**Background**
Makers of diagnostic test kits place instruments in hospital laboratories, where technicians still process western blot strips by hand. They need a benchtop western blot processor to sell under their own label beside their kits. It fills, rocks, empties and dries the strips unattended.

**Goals**
- Process 1 to 50 strips, each up to 5 mm wide and 120 mm long, in its own bath.
- Supply six reagents without carry-over: at least 1.2 l of two, and 0.4 l of each of the others.
- Spread 200 ml over all 50 baths within 2 minutes.
- Leave no more than 50 µl in an emptied bath.
- Rock the baths at least 8 degrees each way, 50 times a minute.
- Dry the strips with room air.
- Let the technician watch a run through the closed cover.

**Constraints**
- Bench space, with grips but without plugs and hoses: 720 mm wide, 750 mm deep, 500 mm high. With the cover open: 1,000 mm high.
- At most 55 kg, for two people to lift.
- Mains 100 to 240 V, 150 W; IEC 61010-1.
- Opening the cover stops every drive that moves strips or liquid.
- A burst reagent bottle stays contained. Spills under the baths are cleaned out from the front, with cover and sides in place.
- Two separate waste streams leave through hoses of 5 mm bore. The laboratory computer connects by RS232 on a 9-pin socket.
- Indoor use with salty buffers; cleaning with neutral detergent.
- 150 a year. It is a premium product: reliability and easy service outweigh the last saving in cost.
- The maker is an instrument builder with its own machining, sheet metal, assembly and electronics test. Its regular suppliers cover castings, mouldings, forming, printing, extrusions, gears, springs, coatings and catalogue parts.

## Design

**Fifty baths in one row**

A 5 mm strip needs a well about 7 mm wide. At 9 mm pitch, 50 wells span 49 × 9 + 7 = 448 mm, which fits between side walls 590 mm apart. Two rows of 25 would halve the width, but the needles would then need a second horizontal axis or a second set. One row needs only travel along x.

Each well is 135 mm long and 16 mm deep. A share of 200 ml is 4 ml. Tipped 9 degrees, that runs into a wedge about 85 mm long and 14 mm deep, so some 2 mm of wall stays dry. The wells can't be much shallower.

The tray is milled from aluminium plate and hard anodised. Two coned dowels locate it, one of them 25 mm off the centre line, so it seats one way round only.

**Six reagents that never share a needle**

A selector valve with one common line would save hoses, but every metre of 1.6 mm hose holds 2 ml of the previous reagent. I give each reagent its own pump, hose and fixed needle pair instead. A pair fills two wells at once, so the arm makes 25 stops.

Two further needles, close to the wells' rear ends, empty the wells. Each has its own hose and pump channel, so one that draws air doesn't rob the other. At home all needles stand over a trough, where the emptying pair dips into a rinse cup.

The pumps are peristaltic, so liquid touches only the tube. A 4 mm bore on a 13 mm radius sweeps 12.6 mm² × 82 mm = 1.03 ml a turn, or 154 ml/min at 150 rpm. The rollers' pinch takes some of that. I expect 120 to 135 ml/min, so doses are calibrated by weighing.

**An arm held from behind**

A gantry with a rail on each side of the tray would be stiffer, but its front rail would lie where the technician loads strips. I hang the arm from one 15 mm miniature rail behind the tray, with a long carriage. The foremost needles are 193 mm ahead of the rail.

The rail's beam is aluminium, 77.5 × 10 mm, and spans 590 mm. A 1.4 kg arm bends it by 14 × 590³ / (48 × 69,000 × 6,458) = 0.13 mm, before the fascia screwed to its front edge helps. The emptying needles stop only 0.2 mm above the floor of a tipped well, so each can yield 5 mm against a spring of 1.1 to 2.1 N.

**Three small stepper drives**

- **Travel, 486 mm.** Accelerating 1.4 kg at 1 m/s² takes 1.4 N; I allow 10 N for seals, chain and hoses. The NEMA 17 motor is set to 0.28 N m, which on a 6.37 mm pulley radius gives 44 N at standstill. I rate the axis at 26 N and 150 mm/s. A polyurethane sleeve ends each side.
- **Lift, 40 mm.** Both springs fully pressed need 4.2 N. A NEMA 11 of 0.06 N m on a 6 mm pinion radius gives 10 N at standstill, rated at 5 N.
- **Rocking.** Tray, carrier and liquid need about 0.3 N m, from their inertia and their height above the axis. A 3:1 belt turns a crank of 8 mm throw, which works a 50 mm lever. The rated 0.5 N m at the crank becomes 0.5 / 0.008 × 0.05 = 3.1 N m at the table in mid-stroke. A motor directly on the table's axis would need its own limits; the crank can't exceed its 9.3 degrees.

Steps are counted from home switches. There are no encoders, so the axes home again whenever their power has been cut.

**Keeping liquid away from mains**

Bottles stand in welded steel tubs. The tub for the two 1.5 l bottles measures 91 × 342 × 80 mm, or 2.49 l. The bottle left standing takes 0.83 l of that, so 1.66 l remains for the spill.

Under the tray, a vacuum-formed pan has a gutter that falls 2 % to a drain. Supply, main board and mains inlet sit in a bay of their own at the rear. Its roof slopes forward and drips 17 mm ahead of the wall. Cables enter through sealing grommets after a drip loop, and no hose enters.

**A case for 150 a year**

Injection moulds for pieces this large don't pay at this volume. The chassis is mostly laser-cut, folded steel of 1.5 and 2 mm, powder coated where it shows or gets wet. Routed PVC plates, 15 mm thick, form the visible sides, and a 2 mm steel liner behind each carries all loads but those of the hood's hinges and front buffers. The hood is one vacuum-formed ABS skin with an acrylic window. The rocking table's posts, the beam and the arm's main pieces are milled aluminium; shafts are turned stainless steel. The arm's cover and hose guides are sintered PA12, which needs no tool.

**The hood's balance**

Two 40 N gas struts act 210 mm from the hinge when the hood is open: 2 × 40 × 0.21 = 16.8 N m. The hood is estimated at 3.2 kg; with its centre some 0.34 m from the hinge it asks at most 3.2 × 9.81 × 0.34 = 10.7 N m, so it stays up even if the struts lose a third of their force. When it is shut, the struts have passed centre and hold it down. In between it balances at an estimated 26 degrees. Below that it sinks, and two oil dampers take the last 12 degrees. Stronger struts would hold it up lower, but would press harder past centre.

**Air, hoses and wiring**

A cross-flow fan blows through a 456 mm duct over all the wells, and the air leaves by slots in the hood's front. Eight hoses and the arm's cable run in an energy chain of 28 mm bend radius, each in its own lane.

A 150 W supply delivers 24 V. At about 88 % efficiency, the 150 W allowed from the mains become 132 W. Pumps, fans and valve take 42 + 8 + 4 = 54 W, which leaves 78 W for the steppers and electronics. At each front corner a magnet in the hood holds a reed switch closed. When the hood lifts, the right switch drops a relay and the left one a transistor in series with it, so both cut the drives, without the controller. The controller only checks them: it doesn't arm if a cut-out has stuck, or after one switch has opened without the other. Of all that moves, only the rear cooling fan stays on.

**Assembly and service**

Floor units and the rocking drive go in first, then the liners, the beam with its finished arm, the rear panels and the pumps. Walls and hood arms follow. Pan, front panel and tray carrier then go in from the front, and the hood is bonded to its arms last.

Carrier, front panel and pan come out to the front again, under the raised hood. With the tray lifted off, four screws free the carrier, four the front panel, and four the pan. The trough's hose and the pan's are pulled off as well. The rear panel comes off without disturbing the waste hoses, because their outlets sit on a tab of the floor.

**Check against the brief**

- **Strips and reagents:** met, but for carry-over. There are 50 wells of 7 × 135 mm, two 1.5 l bottles and four of 0.5 l. Each reagent has its own path. The emptying needles serve all baths, so carry-over through them is to be tested.
- **200 ml in 2 minutes:** to be tested. At 120 ml/min pumping takes 1.7 minutes, so little is left for travel.
- **Residue:** to be tested; I expect about 25 µl.
- **Rocking:** met by the geometry, at least 9.1 degrees each way against 8; the drive is rated at 60 cycles a minute against 50. Splashing at full fill is to be tested.
- **Drying:** to be tested.
- **View:** met, through a 514 × 100 mm window.
- **Size:** met, at 640 mm wide, about 670 mm deep with the handle and 450 mm high; about 860 mm high when open. The limits are 720, 750, 500 and 1,000 mm.
- **Mass:** met on the estimate of 45 to 48 kg against 55 kg; to be weighed.
- **Mains and 150 W:** the voltage range is met; input power is to be measured.
- **IEC 61010-1:** to be tested.
- **Opening stops the drives:** met by two cut-outs in series, each with a hood switch of its own. If one reed switch commanded both and stuck closed, arm and table would keep moving within reach of the technician's hands.
- **Burst bottle:** met, with little to spare: 1.5 l and the burst bottle's own plastic stand about 75 mm high in the 80 mm tub. In the other tub, 0.5 l stands about 16 mm high.
- **Cleaning from the front:** met. Carrier, front panel and pan come out forward, after four screws each, with hood and walls in place.
- **Waste and RS232:** met. A valve parts the pumped waste between two 5 mm outlets; trough and pan drain by gravity through two more.
- **Detergent and buffers:** materials mostly chosen for it; to be tested. Pump plate, needle holder and table brackets are still bare aluminium, and must be anodised before release. Bleach would attack the anodised tray, and alcohol can craze the acrylic.
- **Cost:** not costed. Seven pumps and a milled tray are the price of clean reagent paths.
- **Reliability:** not shown yet; pump tubes, belts and the hoses in the chain need a life test.

design.py (build123d, millimetres) builds the pieces and their assembly, and ends with product, the parts list, where each made piece names the folder of its shop programs. Its other words: bodies: what moves as one, the first standing still; joins: how the copies of a body hold; joints: a tree, each at 0 in the pose drawn; flexible: thin and springy; stops: copies that meet at the end of a range; loops: pins that close a linkage; couples: gears, screws, belts and cables; followers: pushed along until they touch; springs: their two ends; cables: drawn only; order: each copy with the way it comes from, and how far; show: about six seconds of the product at work; in_place: wound, tied or threaded where it sits; carries: the load of its use; yearly: how many are made in a year; spec: the ratings, loads, sizes and flows of such a product; drives: what moves each axis; tools: tool points with their payload. Part 1 of 5:

FILE: design.py
"""Benchtop western blot processor for 50 strips: rocking tray, travelling pipetting arm, seven pumps, hinged hood."""

import functools
import math

from build123d import *


# Chassis pieces have their origin on the bench, under the middle of the front; arm pieces under the needles' centre line.
UP, DOWN = (Align.CENTER, Align.CENTER, Align.MIN), (Align.CENTER, Align.CENTER, Align.MAX)
SIDES = (-1, 1)
PITCH = {2: 0.4, 2.5: 0.45, 3: 0.5, 4: 0.7, 5: 0.8, 6: 1, 8: 1.25}  # ISO metric coarse
CLEAR = {2: 2.4, 2.5: 2.9, 3: 3.4, 4: 4.5, 5: 5.5, 6: 6.6, 8: 9}  # ISO 273 medium
CLINCH_HOLE = {2.5: 4.2, 3: 4.2, 4: 5.4, 5: 6.4, 6: 8.7}
LEAD_IN, DOWEL_FIT = 0.3, 0.02

# Side walls
INNER = 295  # half the width between the walls
WALL_T = 15
OUTER = INNER + WALL_T
DEPTH = 600
WALL_FOOT, TOE_TOP, TOE_DEPTH = 16, 120, 69
WALL_ARC, WALL_R, WALL_SLOPE = (336, 26), 330, 8
RIB_RISE, RIB_T = 8, 8  # the rib that stands inside the hood's cheek
POST_CHIN = 338
WALL_RIM, WALL_POCKET, WALL_BOSS_D = 4, 7.5, 24  # the pocket takes the liner and its screw heads
WALL_SCREWS = ((52, 63), (559, 63), (556, 325), (240, 285))
SEAM_IN, SEAM_SLOPE, SEAM_FOOT, SEAM_W, SEAM_DEEP = 54, 5.5, 112, 2, 1  # the line round the wall's border, through its upper screws
KNUCKLE_T, KNUCKLE_SPIGOT, SPIGOT_D, SPIGOT_L = 13, 12, 11.97, 10
CAP_T, CAP_RIM, CAP_FLAT, CAP_DOME = 6, 1.5, 7, 45
HINGE_Y, HINGE_Z, HINGE_R = 595, 425, 25

# Hood
HOOD_HALF, HOOD_WALL = 320, 4
HOOD_FRONT, HOOD_RIM = 4, 122
HOOD_ARC, HOOD_R, HOOD_SLOPE = (320, 79), 350, 4
HOOD_BACK, HOOD_TAIL, TAIL_INNER = 510, 558, 272
HOOD_PULL, HOOD_DRAFT = 26, 1  # the forming tool lies tilted by HOOD_PULL
HOOD_EDGE_R, KINK_R, RECESS_EDGE_R, RECESS_CORNER_R = 9, 12, 8, 4
BEAD_H, BEAD_OUT = 9, 3
CHEEK_GAP = 4
RECESS_Y, RECESS_Z, RECESS_HALF = 240, 335, 277
LEDGE_SLOPE, RECESS_LEAN, RECESS_FLARE = 12, 25, 3
WINDOW_W, WINDOW_L, WINDOW_BACK = 514, 100, 41  # WINDOW_BACK: down the ledge from the recess's back wall
DISPLAY_X, DISPLAY_W, DISPLAY_H, DISPLAY_UP = 215, 88, 70, 12  # DISPLAY_UP: up the back wall from the ledge
OPENING_BEVEL = 3
SLOTS, SLOT_W, SLOT_PITCH, SLOT_FOOT, SLOT_TOP = 35, 7, 15, 148, 227
SLOT_BEVEL, SLOT_END_BEVEL = 2, 0.3
SLOT_R, DISPLAY_R, WINDOW_R, TAIL_R = 2, 2.5, 3.5, 8  # routed corners
STRIP_W, STRIP_H, STRIP_T, STRIP_R = 594, 19, 2, 9
HANDLE_D, HANDLE_SPAN, HANDLE_Z = 10, 120, 140
HANDLE_STEM, HANDLE_CRANK, HANDLE_CRANK_R, HANDLE_LEG, HANDLE_R, HANDLE_TAP = 16, 55, 15, 16, 15, 12
PANE_T, PANE_LAP = 3, 9
STAY_X, STAY_T, STAY_FLANGE, STAY_FROM, STAY_TO, EYE_R = 273, 4, 32, 25, 255, 23.5  # FROM and TO: along the hood's top
BRACE_T, BRACE_FROM, BRACE_TO, BRACE_LIP, BRACE_SCREWS, BRACE_SCREW_DOWN = 2, 120, 208, 16, (140, 188), 26
BUSH_D, PIN_D, PIN_L = 12, 6, 10
BUSH_BORE, BUSH_SEAT, BUSH_COLLAR, BUSH_L = PIN_D + 0.1, BUSH_D + 0.06, 20, PIN_L - 0.2
CLOCK_D, CLOCK_R, CLOCK_IN = 6, 16, 7  # a dowel keeps the knuckle from turning
STRUT_LOW, STRUT_HIGH, STRUT_RISE, STRUT_TUBE, STRUT_END, STRUT_L, STRUT_STROKE = (183, 305), (400, 346), 9, 180, 16, 360, 145
STRUT_THREAD, STAY_THREAD = 6.5, 12  # of the lower and the upper ball stud
STUD_COLLAR_D, STUD_COLLAR_T = 14, 1.5  # it spans the liner's clinch hole, and bears on 95 mm2 of sheet
DAMPER_L, DAMPER_STROKE, DAMPER_TIP, DAMPER_SHUT = 70, 25, 4, 8  # two soft-close dampers take the last 12 degrees; SHUT: the tip's centre above the body
HOOD_SWITCH_AT, HOOD_SWITCH_UP, MAGNET_W, MAGNET_T, MAGNET_GAP = (283, 17), 6, 22, 14, 3

# Sheet chassis
SHEET, HEAVY = 1.5, 2
FLANGE, FLANGE_HOLE = 18, 11  # side flanges, and their screws from the panel's outer face
PANEL_HALF, TABBED_HALF = INNER - 0.3, INNER - 5
FOOT_D, FOOT_H, FOOT_X, FOOT_Y = 40, 20, 260, (45, 555)
FLOOR_TOP = FOOT_H + HEAVY
FRONT_Y, DECK_Z, UPSTAND_Z = 3, 114, 150
FRONT_SCREW_Y, FRONT_SCREW_PITCH = 14, 166
DECK_PIN_Y, DECK_PIN_D, DECK_PIN_L, DECK_PIN_PLAY, DECK_SLIDE, DECK_RISE = (50, 205), 4, 6, 0.3, 15, 15  # the front panel slides forward on four pins and lifts off them
GATE_X, GATE_Z = -212, 120  # left of GATE_X the upstand is low, and passes under the parked needles
LAMP_X, LAMP_Z = 273, 49
FASCIA_Y, FASCIA_FOOT, FASCIA_NOTCH = 255, 190, 304
MID_Z, MID_HALF, MID_BACK, MID_LIP, MID_SCREW_Z, MID_SCREW_X = 338, 264, 432, 305, 317, 232
DRIP_HALF, DRIP_L, DRIP_ANGLE = 245, 24, 35
STIFFENER_HALF, STIFFENER_FOOT, STIFFENER_TOP, STIFFENER_LIP = 245, 218, 290, 12
STIFFENER_ROW_Z, STIFFENER_PAIR_X, STIFFENER_PAIR_Z = 278, 157, (230, 264)
BULKHEAD_Y, BULKHEAD_NOTCH = 345, 320
WELL_LEFT, WELL_Z, WELL_BACK = -60, 190, 438
TUB_H, TUB_END = 80, 282  # well and shelf are welded tubs, and each holds more than a burst bottle
NOTCH_X, NOTCH_W, NOTCH_Y, TUBE_X, TUBE_Y = -87, 24, 372, -81, 414  # the hoses go down through the deck's notch
SHELF_Y, SHELF_Z, SHELF_BACK, SHELF_LAP, REAR_TOP = 512, 262, 589, 3, 330
REAR_POST_Z, REAR_POST_L, REAR_POST_LEG, REAR_SIDE_PITCH, REAR_SCREW_PITCH = 185, 280, 20, 230, 130
POD_W, POD_FRONT, POD_BACK, POD_TOP, POD_TAB = 96, 251, 331, 415, 18
POD_CABLE_Y = 305
LCD_UP, KEY_UP, KEY_D, KEY_PITCH, KEYS, KEY_TAIL = 60, 27, 15, 17.5, 5, 14  # UP: along the pod's face
PANEL_BOARD_W, PANEL_BOARD_L, PANEL_BOARD_GAP, LCD_HEADER = 84, 40, 6, (-13, 15.5)
VENT_L, VENT_W, VENT_PITCH, VENTS, VENT_ROWS = 44, 9, 50, 8, (333, 385)  # slots in the floor let air in and spills out

# Tray and rocking table
TRAY_X, TRAY_Y = 22.5, 127.5
WELLS, WELL_PITCH, WELL_W, WELL_L, WELL_DEEP, WELL_OFF = 50, 9, 7, 135, 16, -2.5  # OFF: the wells' rear ends lie close behind the aspirator
TRAY_L, TRAY_W, TRAY_T, TRAY_LEDGE, RECESS_W, RECESS_IN = 474, 162, 18, 8, 32, 8
FINGER_X, FINGER_L, FINGER_IN, FINGER_H, FINGER_R = 145, 70, 8, 11, 4.5  # undercuts to lift the tray by
CARRIER_L, CARRIER_W, CARRIER_T, CARRIER_TOP = 480, 200, 6, 98
OPENING_L, OPENING_W = 486, 204
APRON_FOOT, APRON_LEAN, APRON_FLANGE = 78, 7.5, 15  # the aprons follow the carrier's edge as it rocks
CLAMP_PITCH, CLAMP_OUT, CLAMP_W, CLAMP_T = 205, 89, 12, 4
STOP_X, STOP_D, STOP_H = (30, 225), 15, 15  # rubber stops behind the tray
DOWEL_D, DOWEL_SEAT, DOWEL_OUT, DOWEL_PLAY = 5, 5.03, 233, 0.2
DOWEL_L, DOWEL_CONE, DOWEL_TIP, DOWEL_KEY, NOTCH_LEAD = 14, 4, 1.6, 25, 1.5  # KEY: one dowel is off the centre line, so the tray seats one way round only
PIVOT_Z, HANGER_OUT, HANGER_T, HANGER_W, POST_T, POST_W, POST_R = 76, 209, 12, 34, 10, 40, 12
HANGER_SCREWS, HANGER_TAP, KEEL, PILOT_D, PILOT_DEEP, PILOT_SINK = (-10, 10), 9, 28, 5.3, 9, 8  # a dowel of the carrier enters each pilot hole
SHAFT_D, COLLAR_D, COLLAR_L, BEARING_D, BEARING_W = 8, 10.5, 2, 16, 5  # F688-2RS
JOURNAL, BEARING_SEAT = SHAFT_D + 0.004, BEARING_D + 0.02  # k5, and a slip fit for retaining compound
STUB_SEAT, STUB_SEAT_L, CRANK_D, SET_FLAT, SET_FLAT_AT, SET_FLAT_L = SHAFT_D + 0.03, 11, SHAFT_D - 0.02, 3.5, 12, 6.5
CRANK_Y, CRANK_Z, THROW, LINK_L, LINK_T, LINK_R = 177.5, 48, 8, 34, 7.8, 7
CRANK_POST_X, CRANK_POST_T, CAM_D, CAM_T, CAM_FLAT, CAM_BLEND = 201.5, 14, 24, 6, 8.5, 4
SWITCH_OFF, LEVER_FREE, LEVER_SWING = 13.7, 14.4, 14.4  # the switch's screws from the cam, and its lever's angles
LEVER_PIVOT, ROLLER_AT, ROLLER_D, ROLLER_W = (-8.6, 7.6, 3.2), (14.5, 3.7), 4.8, 3.2  # SS-01GL2
LUG_END, LUG_SCREWS = 10, (-10, 36)
ROCK_MOTOR_X, ROCK_BELT_TEETH, BIG_TEETH, SMALL_TEETH, BELT_PITCH, BELT_W = 172.5, 100, 60, 20, 2, 6  # GT2

# Drip pan: a gutter under all four edges of the carrier, round an island that the carrier roofs
PAN_L, PAN_W, PAN_R, PAN_FOOT, PAN_RIM, PAN_WALL, PAN_DRAFT, PAN_FILLET = 514, 226, 14, 47, 74, 2.5, 5, 3  # FOOT: under the drain
PAN_FALL, PAN_OUT = 0.02, 46  # the gutter falls to the left and to the rear; the pan is lifted by OUT to draw it forward
ISLAND_L, ISLAND_W, ISLAND_R, PAN_LIFT, PAN_OPENING_R = 478, 176, 9, 45, 3.5
PAN_OPENINGS = ((120, 88, 257.5, 205.5), (-212.5, 100, -180, 155))  # for the rocking drive and the left pivot: x, y from and to
PAN_SPOTS, PAN_DRAIN_AT, PAN_DRAIN_D, PAN_DRAIN_DROP = ((-150, 62), (-150, 193), (100, 193), (230, 62)), (-221.5, 227.5), 8, 6.5
PAN_OUTLET_X, PAN_WAY_Z, PAN_OUTLET_Z = -200, 38.5, 34  # its hose falls all the way: through the bulkhead, to the outlet

# Wash trough
TROUGH_X, TROUGH_Y, TROUGH_L, TROUGH_W, TROUGH_RIM, TROUGH_FOOT = -243, 135, 190, 40, 4, 84
BASIN_L, BASIN_W, BASIN_WALL, BASIN_R, BASIN_DEEP = 154, 24, 3, 6, 10
CUP_L, CUP_FLOOR, WEIR_T, WEIR_TOP, SUMP_FLOOR = 14, 95.5, 3, 107, 92  # a rinse cup under the aspirator overflows into the sump

# Arm travel
HOME, TRAVEL = TROUGH_X, 486
BEAM_Z, BEAM_T, BEAM_BACK = 202, 10, 334
RAIL_Y, RAIL_L, RAIL_HOLES = 275, 544, 14
X_RAIL = dict(w=15, h=10, pitch=40, sink=4.5, top=16, gap=4, wide=32, long=58.8, block=43.4, bx=25, by=25, deep=4)  # miniature rail 15, long carriage MGN15H
BELT_Y, BELT_Z, X_MOTOR_X, X_BELT_TEETH = 312, 192.5, 266, 562
BUFFER_D, BUFFER_H, SENSOR_Y = 10, 16, 303
BUFFER_PIN_D, BUFFER_THREAD, BUFFER_THREAD_L = 6, 5, 9.5  # each end stop is a polyurethane sleeve on an ISO 7379 shoulder screw
BEAM_SCREW_PITCH, CLIP_X, CLIP_REACH = 136, (-150, 110), 8

# Arm and aspirator
ARM_HALF, ARM_FRONT, ARM_T, ANCHOR_T, ANCHOR_W = 27, 62, 8, 4, 28
COVER_T, COVER_BACK, COVER_TOP, COVER_CREST, COVER_NOSE = 2, 251, 277, 168, 205
PAIRS, PAIR_FIRST, PAIR_PITCH = 6, 82, 14
NEEDLE_D, NEEDLE_L, NEEDLE_TIP, BLOCK_W, BLOCK_H, BLOCK_END = 1.6, 25, 140, 24, 20, 16
NEEDLE_WALL, SUCKER_WALL, NEEDLE_SEAT, PORT_DEEP, BARB_L = 0.2, 0.25, 1.7, 4.5, 8
CROSS_D, CROSS_HALF, WINDOW_END = 2.1, 6, 5  # each tee's cross bore, and the arm plate's window beyond the end barbs
SUCKER_D, SUCKER_L, SUCKER_Y, SUCKER_TIP, LIFT = 2, 140, 187, 136.2, 40  # lowered, the tips stand 0.2 over the floor of a tipped well
SUCKER_BORE, SUCKER_GIVE, SPRING_D, SPRING_WIRE, SPRING_FITTED, SPRING_FREE, SPRING_COILS = 2.1, 5, 4.8, 0.4, 15, 21, 14  # each needle yields by GIVE, with 1.1 to 2.1 N
FERRULE_D, FERRULE_T, FERRULE_NECK, FERRULE_SCREW = 7, 5, 3.4, 2.5  # the collars on the needles
MAST_Y, MAST_T, MAST_TOP = 209, 6, 265
Z_RAIL = dict(w=9, h=6.5, pitch=20, sink=3.5, top=10, gap=2, wide=20, long=28.9, block=18.9, bx=10, by=15, deep=3)  # miniature rail 9
Z_RAIL_X, Z_RAIL_L, Z_RAIL_MID, SLIDE_Z = -13, 70, 222, 243
MODULE, PINION_TEETH, PINION_X, PINION_Z, PINION_W, HUB_D, HUB_L, BACKLASH = 0.5, 24, 11, 208, 6, 10.5, 7, 0.05
RACK_GAPS, RACK_W, RACK_BACK, RACK_SCREWS = 33, 6, 5.5, (234.5, 245)
HOLDER_T, HOLDER_TOP, SHELF_H, SILL_H, SILL_BORE, SHELF_OUT, FLAG_X, FLAG_T = 5.5, 257, 7, 4, 2.2, 5, 17, 1
Z_BOARD_W, Z_BOARD_L, Z_BOARD_Y, Z_BOARD_GAP, BOARD_T = 50, 64, 215, 3, 1.6

# The energy chain carries eight hoses and the arm's cable in two rows of five lanes
CHAIN_Y, CHAIN_FOOT, CHAIN_R, CHAIN_PITCH, CHAIN_LINKS = 319, 103, 28, 20, 17
CHAIN_W, CHAIN_H, CHAIN_IN_W, CHAIN_IN_H, CHAIN_SCREWS = 36.5, 15, 30, 10, 16
CHAIN_SHELF_X, CHAIN_SHELF_Y, CHAIN_SHELF_SCREWS = (-285, 24), 297, (-270, -130, 10)
LOOM_X, LANE, ARM_LANE, HOSE_D = 42, 5, 5, 3.2
LANE_D = [4 if k == ARM_LANE else HOSE_D for k in range(10)]
COMB_X, COMB_W, COMB_T, COMB_H, COMB_WEB, COMB_RISE, COMB_PLAY = 30, 32, 10, 23, 298, 3, 0.2
GUIDE_Y, GUIDE_T, GUIDE_H, GUIDE_HALF, GUIDE_SCREW_X = 194, 7, 20, 23.5, 8  # a guide under the arm holds four hoses in each of its eyes
EYE_X, EYE_Z, EYE_D, HOSE_WAY_Y, HOSE_WAY_HOLE, HOSE_STEP = 17, 164, 8.5, 173, 12, 3.4
EYE_LANES = {-1: (0, 7, 1, 2), 1: (8, 9, 3, 4)}  # in the left and the right eye: upper row, then lower, from left to right
ARCH_TOP = 216  # of the hose to the first pair; each further one lies a step lower

# Pumps and bottles
PUMPS, PUMP_FIRST, PUMP_PITCH, PUMP_Y, PUMP_Z, PUMP_PLATE_T, PUMP_HOLE = 7, -178, 66, 475, 355, 4, 39
PUMP_SCREW, PUMP_PORT, PUMP_PORT_Z, PUMP_H = 24, 13, 24, 38
PUMP_TUBE_BORE, PUMP_TUBE_D, PUMP_TUBE_PLAY, PUMP_ROLLER_R, PUMP_ROLLER_L = 4, 6, 0.15, 3.7, 17  # silicone pump tube 4 x 6
PUMP_STUB, TWIN_PITCH, ELBOW_AT, ELBOW_L, ELBOW_TURN, ROW_Z, ROW_PITCH = 26, 8.5, 2.5, 6, 35, 361.5, 3.4  # the hoses run in a row behind the pump heads
SPARE_X, GUARD_HALF, GUARD_POST_X, GUARD_POST_H, GUARD_T, PLATE_SCREW_X = -238, 267, 257, 42, 4, 283
SMALL_BOTTLES, LARGE_BOTTLES = (-232, -48, 44, 136), (10, 140)
SMALL_BOTTLE_H, LARGE_BOTTLE_H, CAP_H, NECK_D, NECK_BORE, NECK_PITCH = 150, 208, 14, 44, 37, 4

# Rear bay
BAY_X, BAY_HALF, BAY_FRONT, BAY_BACK, BAY_TOP, BAY_SLOPE, BAY_SCREW_PITCH = 42, 229.5, 444, 596, 177, 7, 200  # a cover with a sloping roof shuts the electrics off from all that is wet
EAVE, DRIP_LIP, VERGE, VERGE_LIP, ROOF_FLANGE = 17, 11, 14, 8, 16  # the roof overhangs the front by EAVE and the sides by VERGE
SUPPLY_AT, SUPPLY_LIFT, VALVE_AT, VALVE_PORTS = (170, 498.5), 11, (-231, 500), 20
BOARD_AT, BOARD_W, BOARD_L, BOARD_LIFT, PORT_X, PORT_Y = (-50, 523), 260, 150, 10, 85, 65.9
BLOWER_X, BLOWER_Y, BLOWER_L, BLOWER_H = TRAY_X, 292, 400, 60
DUCT_L, DUCT_T, DUCT_FRONT, DUCT_BACK, DUCT_FOOT, DUCT_KNEE, DUCT_TOP, DUCT_LIP = 456, 1, 257, 284, 299, 125, 159, (244, 156)
INLET_AT, FAN_AT, FAN_PITCH = (235, 100), (120, 150), 71.5
OUTLET_TAB_X, OUTLET_TAB_TOP, OUTLET_Z, TROUGH_OUTLET_X = (-273, -190), 60, 45, -263
EARTH_AT, EARTH_PITCH, EARTHS = (225, 556), 20, 4  # a row of studs on the floor, one for each wire
REAR_EARTH_AT, BAY_EARTH_AT = (190, 70), (555, 110)
WIRE_WAYS, BAY_WAYS, BAY_SIDE_WAY, WIRE_HOLE, DRAIN_Z = ((268, 65), (268, 115)), ((74, 80), (74, 125)), (490, 140), 30, 50  # each plug passes WIRE_HOLE; no way lies over the supply
BUNDLE_R, DRIP_LOOP = 6, 25  # cables lie in a ring in each grommet, and rise to the electrics cover from a sag
BAY_CABLES = (  # through the lower, the upper and the side way: each cable's angle in the ring, and its diameter
    {"left hood switch": (30, 3), "hood switch": (90, 3), "table switch": (150, 3), "rock motor": (210, 4), "blower": (270, 3), "lamp": (330, 3)},
    {"display": (0, 5), "arm": (90, 4), "home sensor": (180, 3), "travel motor": (270, 4)},
    {**{f"pump {k + 1}": (45 * k - 45, 3) for k in range(PUMPS)}, "valve": (270, 3)},
)


def sin(angle):
    return math.sin(math.radians(angle))


def cos(angle):
    return math.cos(math.radians(angle))


def tan(angle):
    return math.tan(math.radians(angle))


def polar(centre, radius, angle):
    return centre[0] + radius * cos(angle), centre[1] + radius * sin(angle)


def opposite(a, b, c):
    """A triangle's angle across from its side c."""
    return math.degrees(math.acos((a**2 + b**2 - c**2) / (2 * a * b)))


def facing(point, way, x_dir=None):
    """A place at point whose z axis points along way."""
    return Plane(origin=point, x_dir=x_dir or ((0, 1, 0) if abs(way[0]) > 0.9 else (1, 0, 0)), z_dir=way).location


def crown(centre, radius, slope, front, foot, back):
    """The side outline of wall and hood: upright at front, then an arc, then a slope that runs to back."""
    kink = (front, centre[1] + math.sqrt(radius**2 - (centre[0] - front) ** 2))
    crest = polar(centre, radius, 90 + slope)
    end = (back, crest[1] + (back - crest[0]) * tan(slope))
    with BuildSketch() as outline:
        with BuildLine():
            RadiusArc(kink, crest, radius)
            Polyline(crest, end, (back, foot), (front, foot), kink)
        make_face()
    return outline.sketch


def places(way, points):
    """Seats of screws whose heads look along way."""
    return [facing(point, way) for point in points]


def deeper(seats, depth):
    return [seat * Pos(0, 0, -depth) for seat in seats]


def behind(seats, depth):
    """The far mouths of holes through depth."""
    return [seat * Rot(180, 0, 0) for seat in deeper(seats, depth)]


def drill(seats, d, depth):
    with Locations(*seats):
        Cylinder(d / 2, depth, align=DOWN, mode=Mode.SUBTRACT)


def tap(seats, d, depth):
    """A blind thread over its deeper core hole."""
    drill(seats, d, depth)
    drill(seats, d - PITCH[d], depth + 2 * PITCH[d])


def countersink(seats, d, depth):
    """For ISO 10642."""
    drill(seats, CLEAR[d], depth)
    with Locations(*seats):
        Cone(d / 2, 1.12 * d, 0.62 * d, align=DOWN, mode=Mode.SUBTRACT)


def outline(points, radius=0):
    with BuildSketch() as sketch:
        with BuildLine():
            Polyline(*points, close=True)
        make_face()
        if radius:
            fillet(sketch.vertices(), radius)
    return sketch.sketch


def folded(points, t, radius=None):
    """The section of sheet that is bent along points, with its thickness on their right."""
    radius, points = radius or t, [Vector(p) for p in points]
    rights = [(b - a).normalized().cross(Vector(0, 0, 1)) for a, b in zip(points, points[1:])]
    others = [p + (a + b) * (t / (1 + a.dot(b))) for p, a, b in zip(points, rights[:1] + rights, rights + rights[-1:])]
    with BuildSketch() as section:
        add(outline(points + others[::-1]))
        for point, other, a, b in zip(points[1:], others[1:], rights, rights[1:]):
            inner, outer = (point, other) if a.cross(b).Z > 0 else (other, point)
            fillet(section.vertices().sort_by_distance(inner)[0], radius)
            fillet(section.vertices().sort_by_distance(outer)[0], radius + t)
    return section.sketch


def fold_sides(face, start, end, t=SHEET, half=INNER, leg=FLANGE):
    """Folds a flange from each side of a panel, with reliefs. face is the panel's outer face, its z axis pointing the way of the flanges."""
    root = half - 2 * t - t
    for side in SIDES:
        with Locations(face.location * Pos(side * (root + 5), (start + end) / 2, t / 2)):
            Box(10, end - start + 2 * t, t, mode=Mode.SUBTRACT)
        across = Plane(face.from_local_coords((0, start, 0)), face.x_dir, -face.y_dir)
        section = folded([(side * (root - 2 * t), 0), (side * half, 0), (side * half, leg)][::-side], t)
        extrude(across * section, amount=end - start, dir=face.y_dir)


def side_seats(spots):
    """Screws from the outside of both liners at spots (y, z)."""
    return [facing((side * (INNER + HEAVY), y, z), (side, 0, 0)) for side in SIDES for y, z in spots]


def clinch(seats, grip, d=4, t=SHEET):
    drill(deeper(seats, grip), CLINCH_HOLE[d], t)


def turned(points):
    """A body of revolution about z, from (radius, z)."""
    with BuildPart() as body:
        with BuildSketch(Plane.XZ):
            add(outline(points))
        revolve(axis=Axis.Z)
    return body.part


# Places that follow from the sizes
ABOVE, BELOW, FRONT, BACK, LEFT, RIGHT = (0, 0, 1), (0, 0, -1), (0, -1, 0), (0, 1, 0), (-1, 0, 0), (1, 0, 0)
PULL = Vector(0, -sin(HOOD_PULL), cos(HOOD_PULL))
LEDGE = Plane((0, RECESS_Y, RECESS_Z), RIGHT, (0, -sin(LEDGE_SLOPE), cos(LEDGE_SLOPE)))
RECESS_BACK = Plane((0, RECESS_Y, RECESS_Z), RIGHT, (0, -cos(RECESS_LEAN), sin(RECESS_LEAN)))
HOOD_TOP = Plane((0, *polar(HOOD_ARC, HOOD_R, 90 + HOOD_SLOPE)), RIGHT, (0, -sin(HOOD_SLOPE), cos(HOOD_SLOPE)))
OPENINGS = [(LEDGE, 0, -WINDOW_BACK - WINDOW_L, WINDOW_W, WINDOW_L, WINDOW_R), (RECESS_BACK, DISPLAY_X, DISPLAY_UP, DISPLAY_W, DISPLAY_H, DISPLAY_R)]
POD_FACE = Plane((DISPLAY_X, POD_FRONT, MID_Z), RIGHT, RECESS_BACK.z_dir)
STRUT_SHUT = math.dist(STRUT_LOW, STRUT_HIGH)
STRUT_WAY = (Vector(0, *STRUT_HIGH) - Vector(0, *STRUT_LOW)).normalized()
STRUT_X = INNER - STRUT_RISE
STRUT_ARMS = [math.dist((HINGE_Y, HINGE_Z), end) for end in (STRUT_LOW, STRUT_HIGH)]
HOOD_OPEN = opposite(*STRUT_ARMS, STRUT_SHUT) + opposite(*STRUT_ARMS, STRUT_L)  # the struts hold it shut past centre, and end the opening at full length
BRACKET_TOP = PUMP_Z - PUMP_PLATE_T
BEAM_TOP = BEAM_Z + BEAM_T
ARM_TOP = BEAM_Z - X_RAIL["top"]
ARM_FOOT = ARM_TOP - ARM_T
SMALL_R, BIG_R = (teeth * BELT_PITCH / (2 * math.pi) for teeth in (SMALL_TEETH, BIG_TEETH))
BELT_BACK, BELT_LAND, BELT_TOOTH = 0.376, 0.254, 0.706  # GT2, from the pitch line
X_SPAN = (X_BELT_TEETH - SMALL_TEETH) * BELT_PITCH / 2
IDLER_X = X_MOTOR_X - X_SPAN
ARM_BACK = round(BELT_Y - SMALL_R - BELT_BACK - ANCHOR_T, 2)
BELT_GRIP = 1.3  # the belt's thickness, squeezed
RAIL_X = HOME + TRAVEL / 2
ROCK_FREE = (ROCK_BELT_TEETH - (BIG_TEETH + SMALL_TEETH) / 2) * BELT_PITCH
ROCK_SPAN = round((ROCK_FREE + math.sqrt(ROCK_FREE**2 - 8 * (BIG_R - SMALL_R) ** 2)) / 4, 2)
ROCK_MOTOR_Y = CRANK_Y - ROCK_SPAN
ROCK_BELT_X = CRANK_POST_X - 13.5
CAM_X = CRANK_POST_X + CRANK_POST_T + COLLAR_L
CRANK_END, CRANK_STEP = ROCK_BELT_X - 4.5 - CAM_X, CRANK_POST_X - 1 - CAM_X
LINK_X = CAM_X + CAM_T
LUG_X = LINK_X + 8
LUG_Z = CRANK_Z + LINK_L
CRANK_RISE = math.degrees(math.asin(THROW / (2 * LINK_L)))  # the crank's angle with the tray level
CRANK_PIN = polar((CRANK_Y, CRANK_Z), THROW, 180 - CRANK_RISE)
CARRIER_FOOT = CARRIER_TOP - CARRIER_T
POST_OUT = HANGER_OUT + HANGER_T + COLLAR_L + 1
PAIR_Y = [PAIR_FIRST + k * PAIR_PITCH for k in range(PAIRS)]
NEEDLES = [(side * WELL_PITCH / 2, y) for y in PAIR_Y for side in SIDES]
PORT_Z = ARM_FOOT - BLOCK_H / 2
NEEDLE_BORE, NEEDLE_IN = NEEDLE_D - 2 * NEEDLE_WALL, NEEDLE_TIP + NEEDLE_L - ARM_FOOT + BLOCK_H
HOLDER_Y = MAST_Y - Z_RAIL["top"] - HOLDER_T
RACK_X = PINION_X - MODULE * PINION_TEETH / 2
RACK_L = RACK_GAPS * math.pi * MODULE
RACK_FOOT = PINION_Z - 3.5 * math.pi * MODULE
PUMP_X = [PUMP_FIRST + k * PUMP_PITCH for k in range(PUMPS)]
WELL_FRONT = BULKHEAD_Y + SHEET + 0.5
WELL_Y = (WELL_FRONT + WELL_BACK) / 2
BOTTLE_Y = (SHELF_Y + SHELF_BACK) / 2
BOARD_Z = FOOT_H + HEAVY + BOARD_LIFT
SUPPLY_Z = FLOOR_TOP + SUPPLY_LIFT
BLOWER_TOP = FLOOR_TOP + BLOWER_H
ROOF = Plane((BAY_X, BAY_FRONT, BAY_TOP), RIGHT, (0, -sin(BAY_SLOPE), cos(BAY_SLOPE)))
ROOF_L = (BAY_BACK - BAY_FRONT) / cos(BAY_SLOPE)
GUTTER = Plane((*PAN_DRAIN_AT, PAN_FOOT), z_dir=(-PAN_FALL, PAN_FALL, 1))
ISLAND_Z = FLOOR_TOP + PAN_LIFT
CHAIN_LOW = CHAIN_FOOT + CHAIN_H / 2
CHAIN_HIGH = CHAIN_LOW + 2 * CHAIN_R
CHAIN_BEND = HOME - CHAIN_PITCH / 2  # with the arm at home
CHAIN_RUN = round(CHAIN_LINKS * CHAIN_PITCH - math.pi * CHAIN_R)
CHAIN_FLOOR = (CHAIN_H - CHAIN_IN_H) / 2
HOLDER_FOOT = ARM_TOP + LIFT
SUCKER_ARCH = COVER_TOP + LIFT / 2  # the aspirating hoses arch from here, so they still clear the arm's cover with the needles lowered
SPRING_FOOT = HOLDER_TOP - SHELF_H - SPRING_FITTED
SUMP_FRONT = SUCKER_Y + CUP_L / 2 + WEIR_T
DRAIN_Y = (SUMP_FRONT + TROUGH_Y + BASIN_L / 2) / 2
DAMPER_Z = HINGE_Z - (EYE_R + DAMPER_TIP) / cos(HOOD_SLOPE) - (HINGE_Y - PUMP_Y) * tan(HOOD_SLOPE)  # the tip lies under the stay's edge


def grid(centre, dx, dy, z):
    return [(centre[0] + i * dx / 2, centre[1] + j * dy / 2, z) for i in SIDES for j in SIDES]


def lanes(k):
    """Across and up from the bundle's middle."""
    return (2 - k % 5) * LANE, (0.5 - k // 5) * LANE


def moved(seats, by):
    return [Location(by) * seat for seat in seats]


# Seats of the screws
FLOOR_SIDES = side_seats([(y, FOOT_H + FLANGE_HOLE + 1) for y in (100, 300, 500)])
DECK_PINS = side_seats([(y, DECK_Z - FLANGE_HOLE) for y in DECK_PIN_Y])
BULKHEAD_SIDES = side_seats([(BULKHEAD_Y - SHEET + FLANGE_HOLE, z) for z in (70, 150, 290)])
WELL_SIDES = side_seats([(400, WELL_Z - FLANGE_HOLE), (WELL_BACK + FLANGE_HOLE, 230), (WELL_BACK + FLANGE_HOLE, 310)])
SHELF_SIDES = side_seats([(550, SHELF_Z - FLANGE_HOLE), (SHELF_Y - FLANGE_HOLE, 305)])
REAR_SIDES = side_seats([(DEPTH - SHEET - FLANGE_HOLE, REAR_POST_Z + side * REAR_SIDE_PITCH / 2) for side in SIDES])
REAR_SEATS = places(BACK, [(side * (INNER - FLANGE_HOLE), DEPTH, REAR_POST_Z + k * REAR_SCREW_PITCH) for side in SIDES for k in (-1, 0, 1)])
BEAM_SIDES = side_seats([(y, BEAM_Z + BEAM_T / 2) for y in (264, 320)])
WALL_SEATS = [facing((side * OUTER, y, z), (side, 0, 0)) for side in SIDES for y, z in WALL_SCREWS]
STRUT_SEATS = [facing((side * INNER, *STRUT_LOW), (-side, 0, 0)) for side in SIDES]
STAY_BALLS = [facing((side * (STAY_X + STAY_T), *STRUT_HIGH), (side, 0, 0)) for side in SIDES]
HINGES = [facing((side * INNER, HINGE_Y, HINGE_Z), (side, 0, 0), BELOW) for side in SIDES]
CLOCK_SEATS = [facing((side * (INNER + CLOCK_IN), HINGE_Y, HINGE_Z - CLOCK_R), (-side, 0, 0)) for side in SIDES]
BRACE_SEATS = [facing(HOOD_TOP.from_local_coords((side * (STAY_X - BRACE_T), v, -BRACE_SCREW_DOWN)), (-side, 0, 0)) for side in SIDES for v in BRACE_SCREWS]
HANDLE_SEATS = places(BACK, [(side * HANDLE_SPAN / 2, HOOD_FRONT + HOOD_WALL, HANDLE_Z) for side in SIDES])
FEET = places(BELOW, [(side * FOOT_X, y, FOOT_H) for side in SIDES for y in FOOT_Y])
FRONT_SEATS = places(BELOW, [((k - 1.5) * FRONT_SCREW_PITCH, FRONT_SCREW_Y, FOOT_H) for k in range(4)])
POST_SEATS = places(BELOW, grid((TRAY_X, TRAY_Y), 2 * POST_OUT + POST_T, 26, FOOT_H) + [(CRANK_POST_X + CRANK_POST_T / 2, CRANK_Y + y, FOOT_H) for y in (-12, 12)])
ROCK_FOOT_SEATS = places(BELOW, [(ROCK_MOTOR_X + 14, ROCK_MOTOR_Y + side * 16, FOOT_H) for side in SIDES])
ROCK_MOTOR_SEATS = places(RIGHT, [(ROCK_MOTOR_X + HEAVY, ROCK_MOTOR_Y + i * 15.5, CRANK_Z + j * 15.5) for i in SIDES for j in SIDES])
SWITCH_PLACE = Plane((CRANK_POST_X + CRANK_POST_T, CRANK_Y + CAM_D / 2 + SWITCH_OFF, CRANK_Z - 5), ABOVE, RIGHT).location
SWITCH_SEATS = [SWITCH_PLACE * Pos(side * 4.75, 0, 6.4) for side in SIDES]
PAN_FOOT_SEATS = places(BELOW, [(*spot, FOOT_H) for spot in PAN_SPOTS])
PAN_SEATS = places(ABOVE, [(*spot, ISLAND_Z + PAN_WALL) for spot in PAN_SPOTS])
BLOWER_SEATS = places(BELOW, grid((BLOWER_X, BLOWER_Y), BLOWER_L - 20, 36, FOOT_H))
DUCT_SEATS = places(ABOVE, [(BLOWER_X + side * (BLOWER_L / 2 - 10), BLOWER_Y, BLOWER_TOP + 2 * DUCT_T) for side in SIDES])
BAY_SEATS = places(BELOW, [(BAY_X + k * BAY_SCREW_PITCH, BAY_FRONT - FLANGE_HOLE, FOOT_H) for k in (-1, 0, 1)])
CHAIN_SHELF_SEATS = places(BACK, [(x, BULKHEAD_Y, CHAIN_FOOT - FLANGE_HOLE) for x in CHAIN_SHELF_SCREWS])
CHAIN_ENDS = [Pos(CHAIN_BEND + CHAIN_RUN + CHAIN_PITCH / 2, CHAIN_Y, CHAIN_FOOT), Pos(HOME, CHAIN_Y, CHAIN_FOOT + 2 * CHAIN_R)]
CHAIN_SEATS = [end * Pos(0, side * CHAIN_SCREWS / 2, CHAIN_FLOOR) for end in CHAIN_ENDS for side in SIDES]
SUPPLY_SEATS = places(BELOW, grid(SUPPLY_AT, 117, 77, FOOT_H))
VALVE_SEATS = places(BELOW, [(VALVE_AT[0] + side * 10, VALVE_AT[1] + side * 10, FOOT_H) for side in SIDES])
BOARD_HOLES = [(i * (BOARD_W / 2 - 6), j * (BOARD_L / 2 - 6)) for i in (-1, 0, 1) for j in SIDES] + [(0, 0)]
BOARD_SEATS = places(ABOVE, [(BOARD_AT[0] + x, BOARD_AT[1] + y, BOARD_Z + BOARD_T) for x, y in BOARD_HOLES])
PILOTS = places(BELOW, [(TRAY_X + side * (HANGER_OUT + HANGER_T / 2), TRAY_Y, CARRIER_TOP) for side in SIDES])
HANGER_SEATS, LUG_SEATS = (places(ABOVE, [pilot.position + (0, y, 0) for y in screws]) for pilot, screws in zip(PILOTS, (HANGER_SCREWS, LUG_SCREWS)))
STOP_SEATS = places(ABOVE, [(TRAY_X + x, TRAY_Y + CLAMP_OUT, CARRIER_TOP) for x in STOP_X])
CLAMPS = [Pos(TRAY_X + k * CLAMP_PITCH, TRAY_Y - CLAMP_OUT, CARRIER_TOP) for k in (-1, 0, 1)] + [Pos(TRAY_X, TRAY_Y + CLAMP_OUT, CARRIER_TOP) * Rot(0, 0, 180)]
DOWELS = places(ABOVE, [(TRAY_X - DOWEL_OUT, TRAY_Y, CARRIER_TOP), (TRAY_X + DOWEL_OUT, TRAY_Y + DOWEL_KEY, CARRIER_TOP)])
TROUGH_SEATS = places(ABOVE, [(TROUGH_X, TROUGH_Y + side * (TROUGH_L / 2 - 6), DECK_Z + TROUGH_RIM) for side in SIDES])
RAIL_SEATS = places(BELOW, [(RAIL_X + (k - (RAIL_HOLES - 1) / 2) * X_RAIL["pitch"], RAIL_Y, BEAM_Z - X_RAIL["h"] + X_RAIL["sink"]) for k in range(RAIL_HOLES)])
BUFFERS = places(BELOW, [(RAIL_X + side * (TRAVEL + X_RAIL["long"] + BUFFER_D) / 2, RAIL_Y, BEAM_Z) for side in SIDES])
X_MOTOR_SEATS = places(BELOW, grid((X_MOTOR_X, BELT_Y), 31, 31, BEAM_Z))
BEAM_FACE_SEATS = places(FRONT, [(k * BEAM_SCREW_PITCH, FASCIA_Y, BEAM_Z + BEAM_T / 2) for k in range(-2, 3)])
CLIP_SEATS = places(ABOVE, [(x, SENSOR_Y + CLIP_REACH, BEAM_TOP + 2) for x in CLIP_X])
LIP_SEATS = places(FRONT, [(k * MID_SCREW_X, FASCIA_Y - 2 * SHEET, MID_SCREW_Z) for k in (-1, 0, 1)])
STIFFENER_SEATS = places(FRONT, [(k * MID_SCREW_X, FASCIA_Y, STIFFENER_ROW_Z) for k in (-1, 0, 1)] + [(side * STIFFENER_PAIR_X, FASCIA_Y, z) for side in SIDES for z in STIFFENER_PAIR_Z])
MID_SEATS = places(ABOVE, [(x, BULKHEAD_Y - FLANGE_HOLE, MID_Z) for x in (-240, NOTCH_X, 130)])
POD_SEATS = places(ABOVE, [(DISPLAY_X + side * 20, POD_CABLE_Y - 25, MID_Z + SHEET) for side in SIDES])
POD_TOP_SEATS = places(ABOVE, [(DISPLAY_X + side * (POD_W / 2 - FLANGE_HOLE), 316, POD_TOP) for side in SIDES])
LCD_PLACE = POD_FACE.location * Pos(0, LCD_UP, -10)
LCD_BACK = 2 * BOARD_T + PANEL_BOARD_GAP
LCD_SEATS = behind([LCD_PLACE * Pos(point) for point in grid((0, 0), 75, 31, 0)], LCD_BACK)
PLATE_SEATS = places(ABOVE, grid((0, PUMP_Y), 2 * PLATE_SCREW_X, SHELF_Y - WELL_BACK - 2 * FLANGE_HOLE, PUMP_Z))
GUARD_SEATS = places(ABOVE, grid((0, PUMP_Y), 2 * GUARD_POST_X, 56, PUMP_Z + GUARD_POST_H + GUARD_T))
PUMP_SEATS = places(ABOVE, [corner for x in PUMP_X for corner in grid((x, PUMP_Y), 2 * PUMP_SCREW, 2 * PUMP_SCREW, PUMP_Z + 3)])
INLET_PLACE = Plane((INLET_AT[0], DEPTH, INLET_AT[1]), LEFT, BACK).location
INLET_SEATS = [INLET_PLACE * Pos(side * 20, 0, 3) for side in SIDES]
FAN_SEATS = places(BACK, [(FAN_AT[0] + i * FAN_PITCH / 2, DEPTH, FAN_AT[1] + j * FAN_PITCH / 2) for i in SIDES for j in SIDES])
EARTH_SEATS = [Pos(EARTH_AT[0] - k * EARTH_PITCH, EARTH_AT[1], FLOOR_TOP) for k in range(EARTHS)]
BONDS = {  # each wall of the mains bay has an earth stud
    "Rear panel": facing((REAR_EARTH_AT[0], DEPTH - SHEET, REAR_EARTH_AT[1]), FRONT),
    "Electrics cover": facing((BAY_X + BAY_HALF - SHEET, *BAY_EARTH_AT), LEFT),
}
TAG_SEATS = EARTH_SEATS + list(BONDS.values())
WASTE_SEATS = places(BACK, [(VALVE_AT[0] + side * VALVE_PORTS / 2, DEPTH, OUTLET_Z) for side in SIDES])
DRAIN_SEATS = places(BACK, [(TROUGH_OUTLET_X, DEPTH, OUTLET_Z), (PAN_OUTLET_X, DEPTH, PAN_OUTLET_Z)])
DRAIN_WAYS = places(BACK, [(TROUGH_X, BULKHEAD_Y, DRAIN_Z), (PAN_OUTLET_X, BULKHEAD_Y, PAN_WAY_Z)])
WIRE_SEATS = places(BACK, [(x, BULKHEAD_Y, z) for x, z in WIRE_WAYS]) + places(ABOVE, [(DISPLAY_X, POD_CABLE_Y, MID_Z)])
BAY_WIRE_SEATS = places(FRONT, [(x, BAY_FRONT, z) for x, z in BAY_WAYS]) + places(LEFT, [(BAY_X - BAY_HALF, *BAY_SIDE_WAY)])
TUBE_SEATS = [facing((LOOM_X, BULKHEAD_Y, CHAIN_LOW), BACK), facing((TUBE_X, TUBE_Y, WELL_Z), ABOVE)]
DAMPERS = [Pos(side * (STAY_X + STAY_T / 2), PUMP_Y, DAMPER_Z) for side in SIDES]
DAMPER_SEATS = deeper(DAMPERS, DAMPER_Z - PUMP_Z)
HOOD_SWITCHES = [Pos(side * HOOD_SWITCH_AT[0], HOOD_SWITCH_AT[1], DECK_Z) for side in SIDES]  # one for each cut-out

# Seats on the arm, from its centre line
CARRIAGE_SEATS = places(BELOW, grid((0, RAIL_Y), X_RAIL["bx"], X_RAIL["by"], ARM_FOOT + 3.2))
MAST_SEATS = places(BELOW, [(x, MAST_Y + MAST_T / 2, ARM_FOOT + 3.2) for x in (-22, 5)])
BLOCK_SEATS = places(ABOVE, [(0, y, ARM_TOP) for y in (PAIR_Y[0] - 10, PAIR_Y[-1] + 10)])
BARB_SEATS = places(ABOVE, [(0, y, ARM_FOOT) for y in PAIR_Y])
CROSS_SEATS = places(RIGHT, [(BLOCK_W / 2, y, PORT_Z) for y in PAIR_Y])
GUIDE_SEATS = places(BELOW, [(side * GUIDE_SCREW_X, GUIDE_Y, ARM_FOOT - GUIDE_H) for side in SIDES])
NEEDLE_SEATS = places(BELOW, [(*spot, ARM_FOOT - BLOCK_H) for spot in NEEDLES])
COMB_SEATS = places(BELOW, [(COMB_X - COMB_W / 2 - 2, RAIL_Y, ARM_FOOT - COMB_H), (0, COMB_WEB - 6, ARM_FOOT - COMB_H)])
GRIP_SEATS = places(BACK, [(side * 8, ARM_BACK + ANCHOR_T + BELT_GRIP + 3, ARM_FOOT + ARM_T / 2) for side in SIDES])
COVER_SEATS = [facing((side * (ARM_HALF + COVER_T), y, ARM_FOOT + ARM_T / 2), (side, 0, 0)) for side in SIDES for y in (85, 222)]
Z_RAIL_SEATS = places(FRONT, [(Z_RAIL_X, MAST_Y - Z_RAIL["h"] + Z_RAIL["sink"], Z_RAIL_MID + (k - 1.5) * Z_RAIL["pitch"]) for k in range(4)])
Z_MOTOR_SEATS = places(FRONT, [(PINION_X + i * 11.5, MAST_Y, PINION_Z + j * 11.5) for i in SIDES for j in SIDES])
Z_STOP = facing((Z_RAIL_X - 7.5, MAST_Y, SLIDE_Z + Z_RAIL["long"] / 2 + 1.5), FRONT)
Z_BOARD_SEATS = places(ABOVE, [(x, MAST_Y + MAST_T / 2, MAST_TOP + Z_BOARD_GAP + BOARD_T) for x in (-5, 20)])
HOLDER_SEATS = places(FRONT, [(Z_RAIL_X - Z_RAIL["by"] / 2, HOLDER_Y, SLIDE_Z + side * Z_RAIL["bx"] / 2) for side in SIDES])
RACK_SEATS = places(FRONT, [(RACK_X - 3.1, HOLDER_Y - FLAG_T, z) for z in RACK_SCREWS])
SUCKERS = [Pos(side * WELL_PITCH / 2, SUCKER_Y, 0) for side in SIDES]
FERRULE_SEAT = facing((0, -FERRULE_D / 2, FERRULE_T / 2), FRONT)
HOSE_WAYS, ARM_CABLE_WAY, ARM_CABLE_HOLE = [(side * EYE_X, HOSE_WAY_Y) for side in SIDES], (-14, 236), 18


# Hood
def hood_bead(inset, foot):
    """The flare along the hood's lower edge."""
    with BuildPart() as bead:
        for z, out in ((foot, BEAD_OUT), (HOOD_RIM + BEAD_H / 2 - inset / 3, BEAD_OUT), (HOOD_RIM + BEAD_H - inset / 3, -0.4)):
            with BuildSketch(Plane.XY.offset(z)):
                with Locations((0, HOOD_FRONT - out + inset)):
                    RectangleRounded(2 * (HOOD_HALF - inset) - 0.8, 30, HOOD_EDGE_R - inset, align=(Align.CENTER, Align.MIN))
        loft(ruled=True)
    return bead.part

@functools.cache
def hood_body(inset):
    """The hood as a full body, before trimming; with inset it is the room inside, and so the forming tool."""
    foot, back = HOOD_RIM - 60, HOOD_TAIL + 120
    with BuildPart() as recess:
        with BuildSketch(Plane.YZ):
            corner = (RECESS_Y, RECESS_Z)
            with BuildLine():
                Polyline(corner, polar(corner, 200, 90 - RECESS_LEAN), (-60, 520), polar(corner, 300, 180 + LEDGE_SLOPE), close=True)
            make_face()
            if inset:
                offset(amount=inset, kind=Kind.INTERSECTION)
        extrude(amount=HOOD_HALF, both=True)
        for side in SIDES:
            inward = Vector(-side * cos(RECESS_FLARE), -sin(RECESS_FLARE), 0) + PULL * tan(RECESS_FLARE) * cos(RECESS_FLARE) ** 2 * 0.6
            split(bisect_by=Plane((side * RECESS_HALF, RECESS_Y, RECESS_Z), z_dir=inward).offset(-inset))
        fillet([e for e in recess.edges() if e.distance_to((0, RECESS_Y, RECESS_Z)) < RECESS_HALF + 10 and e.center().Y > 0 and e.center().Z < 440], RECESS_CORNER_R + inset)
    with BuildPart() as body:
        with BuildSketch(Plane.YZ) as outline:
            add(crown(HOOD_ARC, HOOD_R - inset, HOOD_SLOPE, HOOD_FRONT + inset, foot, back))
            fillet(outline.vertices().group_by(Axis.X)[0].sort_by(Axis.Y)[-1], KINK_R - inset)
        extrude(amount=HOOD_HALF + 20, both=True)
        for side in SIDES:
            outward = Vector(side * cos(HOOD_DRAFT), 0, 0) + PULL * sin(HOOD_DRAFT)
            split(bisect_by=Plane((side * HOOD_HALF, HOOD_FRONT, HOOD_RIM), z_dir=outward).offset(-inset), keep=Keep.BOTTOM)
        fillet([e for e in body.edges() if abs(e.center().X) > INNER and e.center().Z > foot + 1 and e.center().Y < back - 1], HOOD_EDGE_R - inset)
        add(recess.part, mode=Mode.SUBTRACT)
        top = [f for f in body.faces() if abs(crown_height(f.position_at(0.5, 0.5)) + inset) < 0.01]
        mouth = [e for e in body.edges() if recess.part.distance_to(e @ 0.5) < 0.01 and any(e in f.edges() for f in top)]
        fillet(mouth, RECESS_EDGE_R - inset)
        add(hood_bead(inset, foot))
    return body.part


def crown_height(point):
    """How far a point lies above the hood's curved and sloping top."""
    top = HOOD_TOP.to_local_coords(point)
    return top.Z if top.Y > 0 else math.hypot(point.Y - HOOD_ARC[0], point.Z - HOOD_ARC[1]) - HOOD_R


def cheek_cut():
    return crown(WALL_ARC, WALL_R + CHEEK_GAP, WALL_SLOPE, TOE_DEPTH - CHEEK_GAP, 0, DEPTH)


def slot_bevel():
    """What is taken off the bars round one vent slot; the hood's face is z = 0."""
    with BuildPart() as bevel:
        with BuildSketch(Plane.XY.offset(-SLOT_BEVEL - 0.2)):
            RectangleRounded(SLOT_W - 0.4, SLOT_TOP - SLOT_FOOT - 2 * (SLOT_BEVEL - SLOT_END_BEVEL) - 0.4, 0.3)
        extrude(amount=SLOT_BEVEL + 0.4, taper=-45)
    return bevel.part


def make_hood():
    """One vacuum-formed skin, trimmed on the router."""
    bevel = slot_bevel()
    with BuildPart() as hood:
        add(hood_body(0))
        add(hood_body(HOOD_WALL), mode=Mode.SUBTRACT)
        split(bisect_by=Plane.XY.offset(HOOD_RIM))
        split(bisect_by=Plane.XZ.offset(-HOOD_TAIL))
        for side in SIDES:  # the cheeks follow the side walls
            with BuildSketch(Plane.YZ.offset(side * INNER)):
                add(cheek_cut())
            extrude(amount=side * 40, mode=Mode.SUBTRACT)
        with BuildSketch(HOOD_TOP.offset(5)):  # open over the bottles
            with Locations((0, (HOOD_BACK - HOOD_TOP.origin.Y) / cos(HOOD_SLOPE))):
                RectangleRounded(2 * TAIL_INNER, 100, TAIL_R, align=(Align.CENTER, Align.MIN))
        extrude(amount=-15, mode=Mode.SUBTRACT)
        for face, x, y, width, length, radius in OPENINGS:
            with BuildSketch(face.offset(-OPENING_BEVEL)) as opening:
                with Locations((x, y + length / 2)):
                    RectangleRounded(width, length, radius)
            extrude(amount=-HOOD_WALL, mode=Mode.SUBTRACT)
            extrude(opening.sketch, amount=OPENING_BEVEL + 0.2, taper=-45, mode=Mode.SUBTRACT)
        with BuildSketch(Plane.XZ):
            with Locations((0, (SLOT_FOOT + SLOT_TOP) / 2)):
                with GridLocations(SLOT_PITCH, 1, SLOTS, 1):
                    RectangleRounded(SLOT_W, SLOT_TOP - SLOT_FOOT, SLOT_R)
            with Locations(*[(side * HANDLE_SPAN / 2, HANDLE_Z) for side in SIDES]):
                Circle(CLEAR[5] / 2)
        extrude(amount=-HOOD_FRONT - 3 * HOOD_WALL, mode=Mode.SUBTRACT)
        with Locations(Plane.XZ.offset(-HOOD_FRONT) * Pos(0, (SLOT_FOOT + SLOT_TOP) / 2)):
            with GridLocations(SLOT_PITCH, 1, SLOTS, 1):
                add(bevel, mode=Mode.SUBTRACT)
    return hood.part


def make_window():
    with BuildPart() as pane:
        with BuildSketch():
            RectangleRounded(WINDOW_W + 2 * PANE_LAP, WINDOW_L + 2 * PANE_LAP, 5)
        extrude(amount=PANE_T)
    return pane.part


def make_handle_strip():
    with BuildPart() as strip:
        with BuildSketch() as face:
            Rectangle(STRIP_W, STRIP_H, align=(Align.CENTER, Align.MIN))
            fillet(face.vertices().group_by(Axis.Y)[-1], STRIP_R)
            with Locations(*[(side * HANDLE_SPAN / 2, HANDLE_Z - HOOD_RIM - BEAD_H) for side in SIDES]):
                Circle(CLEAR[5] / 2, mode=Mode.SUBTRACT)
        extrude(amount=STRIP_T)
    return strip.part


def make_handle():
    """A cranked bow; its ends stand on y = 0."""
    down = Vector(0, -cos(HANDLE_CRANK), -sin(HANDLE_CRANK))
    knee = Vector(0, -HANDLE_STEM - HANDLE_CRANK_R * sin(HANDLE_CRANK), -HANDLE_CRANK_R * (1 - cos(HANDLE_CRANK)))
    left, across = Vector(-HANDLE_SPAN / 2, 0, 0), Vector(HANDLE_R, 0, 0)
    with BuildPart() as handle:
        with BuildLine() as path:
            stem = Line(left, left + (0, -HANDLE_STEM, 0))
            crank = TangentArc(stem @ 1, left + knee, tangent=stem % 1)
            leg = Line(crank @ 1, crank @ 1 + down * HANDLE_LEG)
            bow = TangentArc(leg @ 1, leg @ 1 + down * HANDLE_R + across, tangent=down)
            mirror(about=Plane.YZ)
            Line(bow @ 1, bow @ 1 - (left + across) * 2)
        with BuildSketch(Plane(left, z_dir=FRONT)):
            Circle(HANDLE_D / 2)
        sweep(path=path.wire())
        tap(places(BACK, [left, -left]), 5, HANDLE_TAP)
    return handle.part


def make_right_stay():
    """The arm inside the hood's cheek, with the hinge's eye and the strut's lug."""
    side = Plane(HOOD_TOP.origin + (STAY_X, 0, 0), HOOD_TOP.y_dir, RIGHT)
    eye, ball = (side.to_local_coords(Vector(STAY_X, *p)) for p in ((HINGE_Y, HINGE_Z), STRUT_HIGH))
    radius = 1.25 * STAY_T
    top = -HOOD_WALL - radius - STAY_T - 3
    with BuildPart() as stay:
        with BuildSketch(side):
            add(outline([(STAY_FROM, top), (eye.X, top), (eye.X, eye.Y - EYE_R), (ball.X + 50, eye.Y - EYE_R), (ball.X + 10, ball.Y - 12), (ball.X - 10, ball.Y - 12), (ball.X - 35, eye.Y - EYE_R), (STAY_FROM, top - 15)]))
            with Locations((eye.X, eye.Y)):
                Circle(EYE_R)
                Circle(BUSH_D / 2, mode=Mode.SUBTRACT)
            with Locations((ball.X, ball.Y)):
                Circle(CLEAR[6] / 2, mode=Mode.SUBTRACT)
        extrude(amount=STAY_T)
        across = Plane(HOOD_TOP.from_local_coords((0, STAY_FROM, 0)), RIGHT, -HOOD_TOP.y_dir)
        flange = folded([(STAY_X, top - 2), (STAY_X, -HOOD_WALL), (STAY_X + STAY_FLANGE, -HOOD_WALL)], STAY_T, radius)
        extrude(across * flange, amount=STAY_TO - STAY_FROM, dir=HOOD_TOP.y_dir)
        drill(deeper(BRACE_SEATS[2:], BRACE_T), 4, STAY_T)
    return stay.part


def make_left_stay():
    with BuildPart() as stay:
        add(mirror(make_right_stay(), about=Plane.YZ, mode=Mode.PRIVATE))
    return stay.part


def make_hood_brace():
    under = Plane(HOOD_TOP.from_local_coords((0, 0, -HOOD_WALL)), LEFT, -HOOD_TOP.z_dir)
    with BuildPart() as brace:
        with BuildSketch(Plane(under.origin, HOOD_TOP.y_dir, RIGHT)):
            add(folded([(BRACE_FROM, -BRACE_LIP), (BRACE_FROM, 0), (BRACE_TO, 0), (BRACE_TO, -BRACE_LIP)], BRACE_T))
        extrude(amount=STAY_X - 3 * BRACE_T, both=True)
        fold_sides(under, BRACE_FROM + 8, BRACE_TO - 8, BRACE_T, STAY_X, BRACE_SCREW_DOWN + 4)
        drill(BRACE_SEATS, CLEAR[4], BRACE_T)
    return brace.part


def make_hinge_knuckle():
    """Stands on the wall's inner face, z = 0, with its spigot in the wall."""
    r, s = HINGE_R, SPIGOT_D / 2
    with BuildPart() as knuckle:
        add(turned([(0, -KNUCKLE_T), (r - 1, -KNUCKLE_T), (r, 1 - KNUCKLE_T), (r, 0), (s, 0), (s, SPIGOT_L - LEAD_IN), (s - LEAD_IN, SPIGOT_L), (0, SPIGOT_L)]))
        drill([Pos(0, 0, SPIGOT_L)], 5, KNUCKLE_T + SPIGOT_L)
        drill([Pos(CLOCK_R, 0, 0)], CLOCK_D - DOWEL_FIT, KNUCKLE_T)
    return knuckle.part


def make_hinge_cap():
    with BuildPart() as cap:
        with BuildSketch(Plane.XZ):
            with BuildLine():
                Polyline((HINGE_R, CAP_RIM), (HINGE_R, 0), (0, 0), (0, CAP_T), (CAP_FLAT, CAP_T))
                RadiusArc((CAP_FLAT, CAP_T), (HINGE_R, CAP_RIM), CAP_DOME)
            make_face()
        revolve(axis=Axis.Z)
        countersink([Pos(0, 0, CAP_T)], 5, CAP_T)
    return cap.part


def make_hinge_bush():
    """Its collar stands on the stay's outer face, z = 0."""
    bore, seat, collar, half = BUSH_BORE / 2, BUSH_SEAT / 2, BUSH_COLLAR / 2, BUSH_L / 2
    with BuildPart() as bush:
        add(turned([(bore, -half), (seat - LEAD_IN, -half), (seat, LEAD_IN - half), (seat, 0), (collar, 0), (collar, half), (bore, half)]))
    return bush.part


# Case
def wall_outline(rise=0):
    """A side wall without its hinge post; rise adds the rib."""
    with BuildSketch() as wall:
        add(crown(WALL_ARC, WALL_R + rise, WALL_SLOPE, TOE_DEPTH - rise, WALL_FOOT, DEPTH))
        add(outline([(0, WALL_FOOT), (TOE_DEPTH, WALL_FOOT), (TOE_DEPTH, TOE_TOP), (0, TOE_TOP)]))
    return wall.sketch


def liner_outline(gap):
    with BuildSketch() as liner:
        add(wall_outline())
        offset(amount=-WALL_RIM - gap, kind=Kind.INTERSECTION)
        fillet([v for v in liner.vertices() if not WALL_ARC[0] - 60 < v.X < WALL_ARC[0]], 8 - gap)
    return liner.sketch


def wall_seam():
    """The middle of the groove round a wall's border, from the toe to the rear edge."""
    radius, front = WALL_R - SEAM_IN, TOE_DEPTH + SEAM_IN
    kink = (front, WALL_ARC[1] + math.sqrt(radius**2 - (WALL_ARC[0] - front) ** 2))
    crest = polar(WALL_ARC, radius, 90 + SEAM_SLOPE)
    with BuildLine() as seam:
        Polyline((TOE_DEPTH, SEAM_FOOT), (front, SEAM_FOOT), kink)
        RadiusArc(kink, crest, radius)
        Line(crest, (DEPTH + SEAM_W, crest[1] + (DEPTH + SEAM_W - crest[0]) * tan(SEAM_SLOPE)))
    return seam.wire()
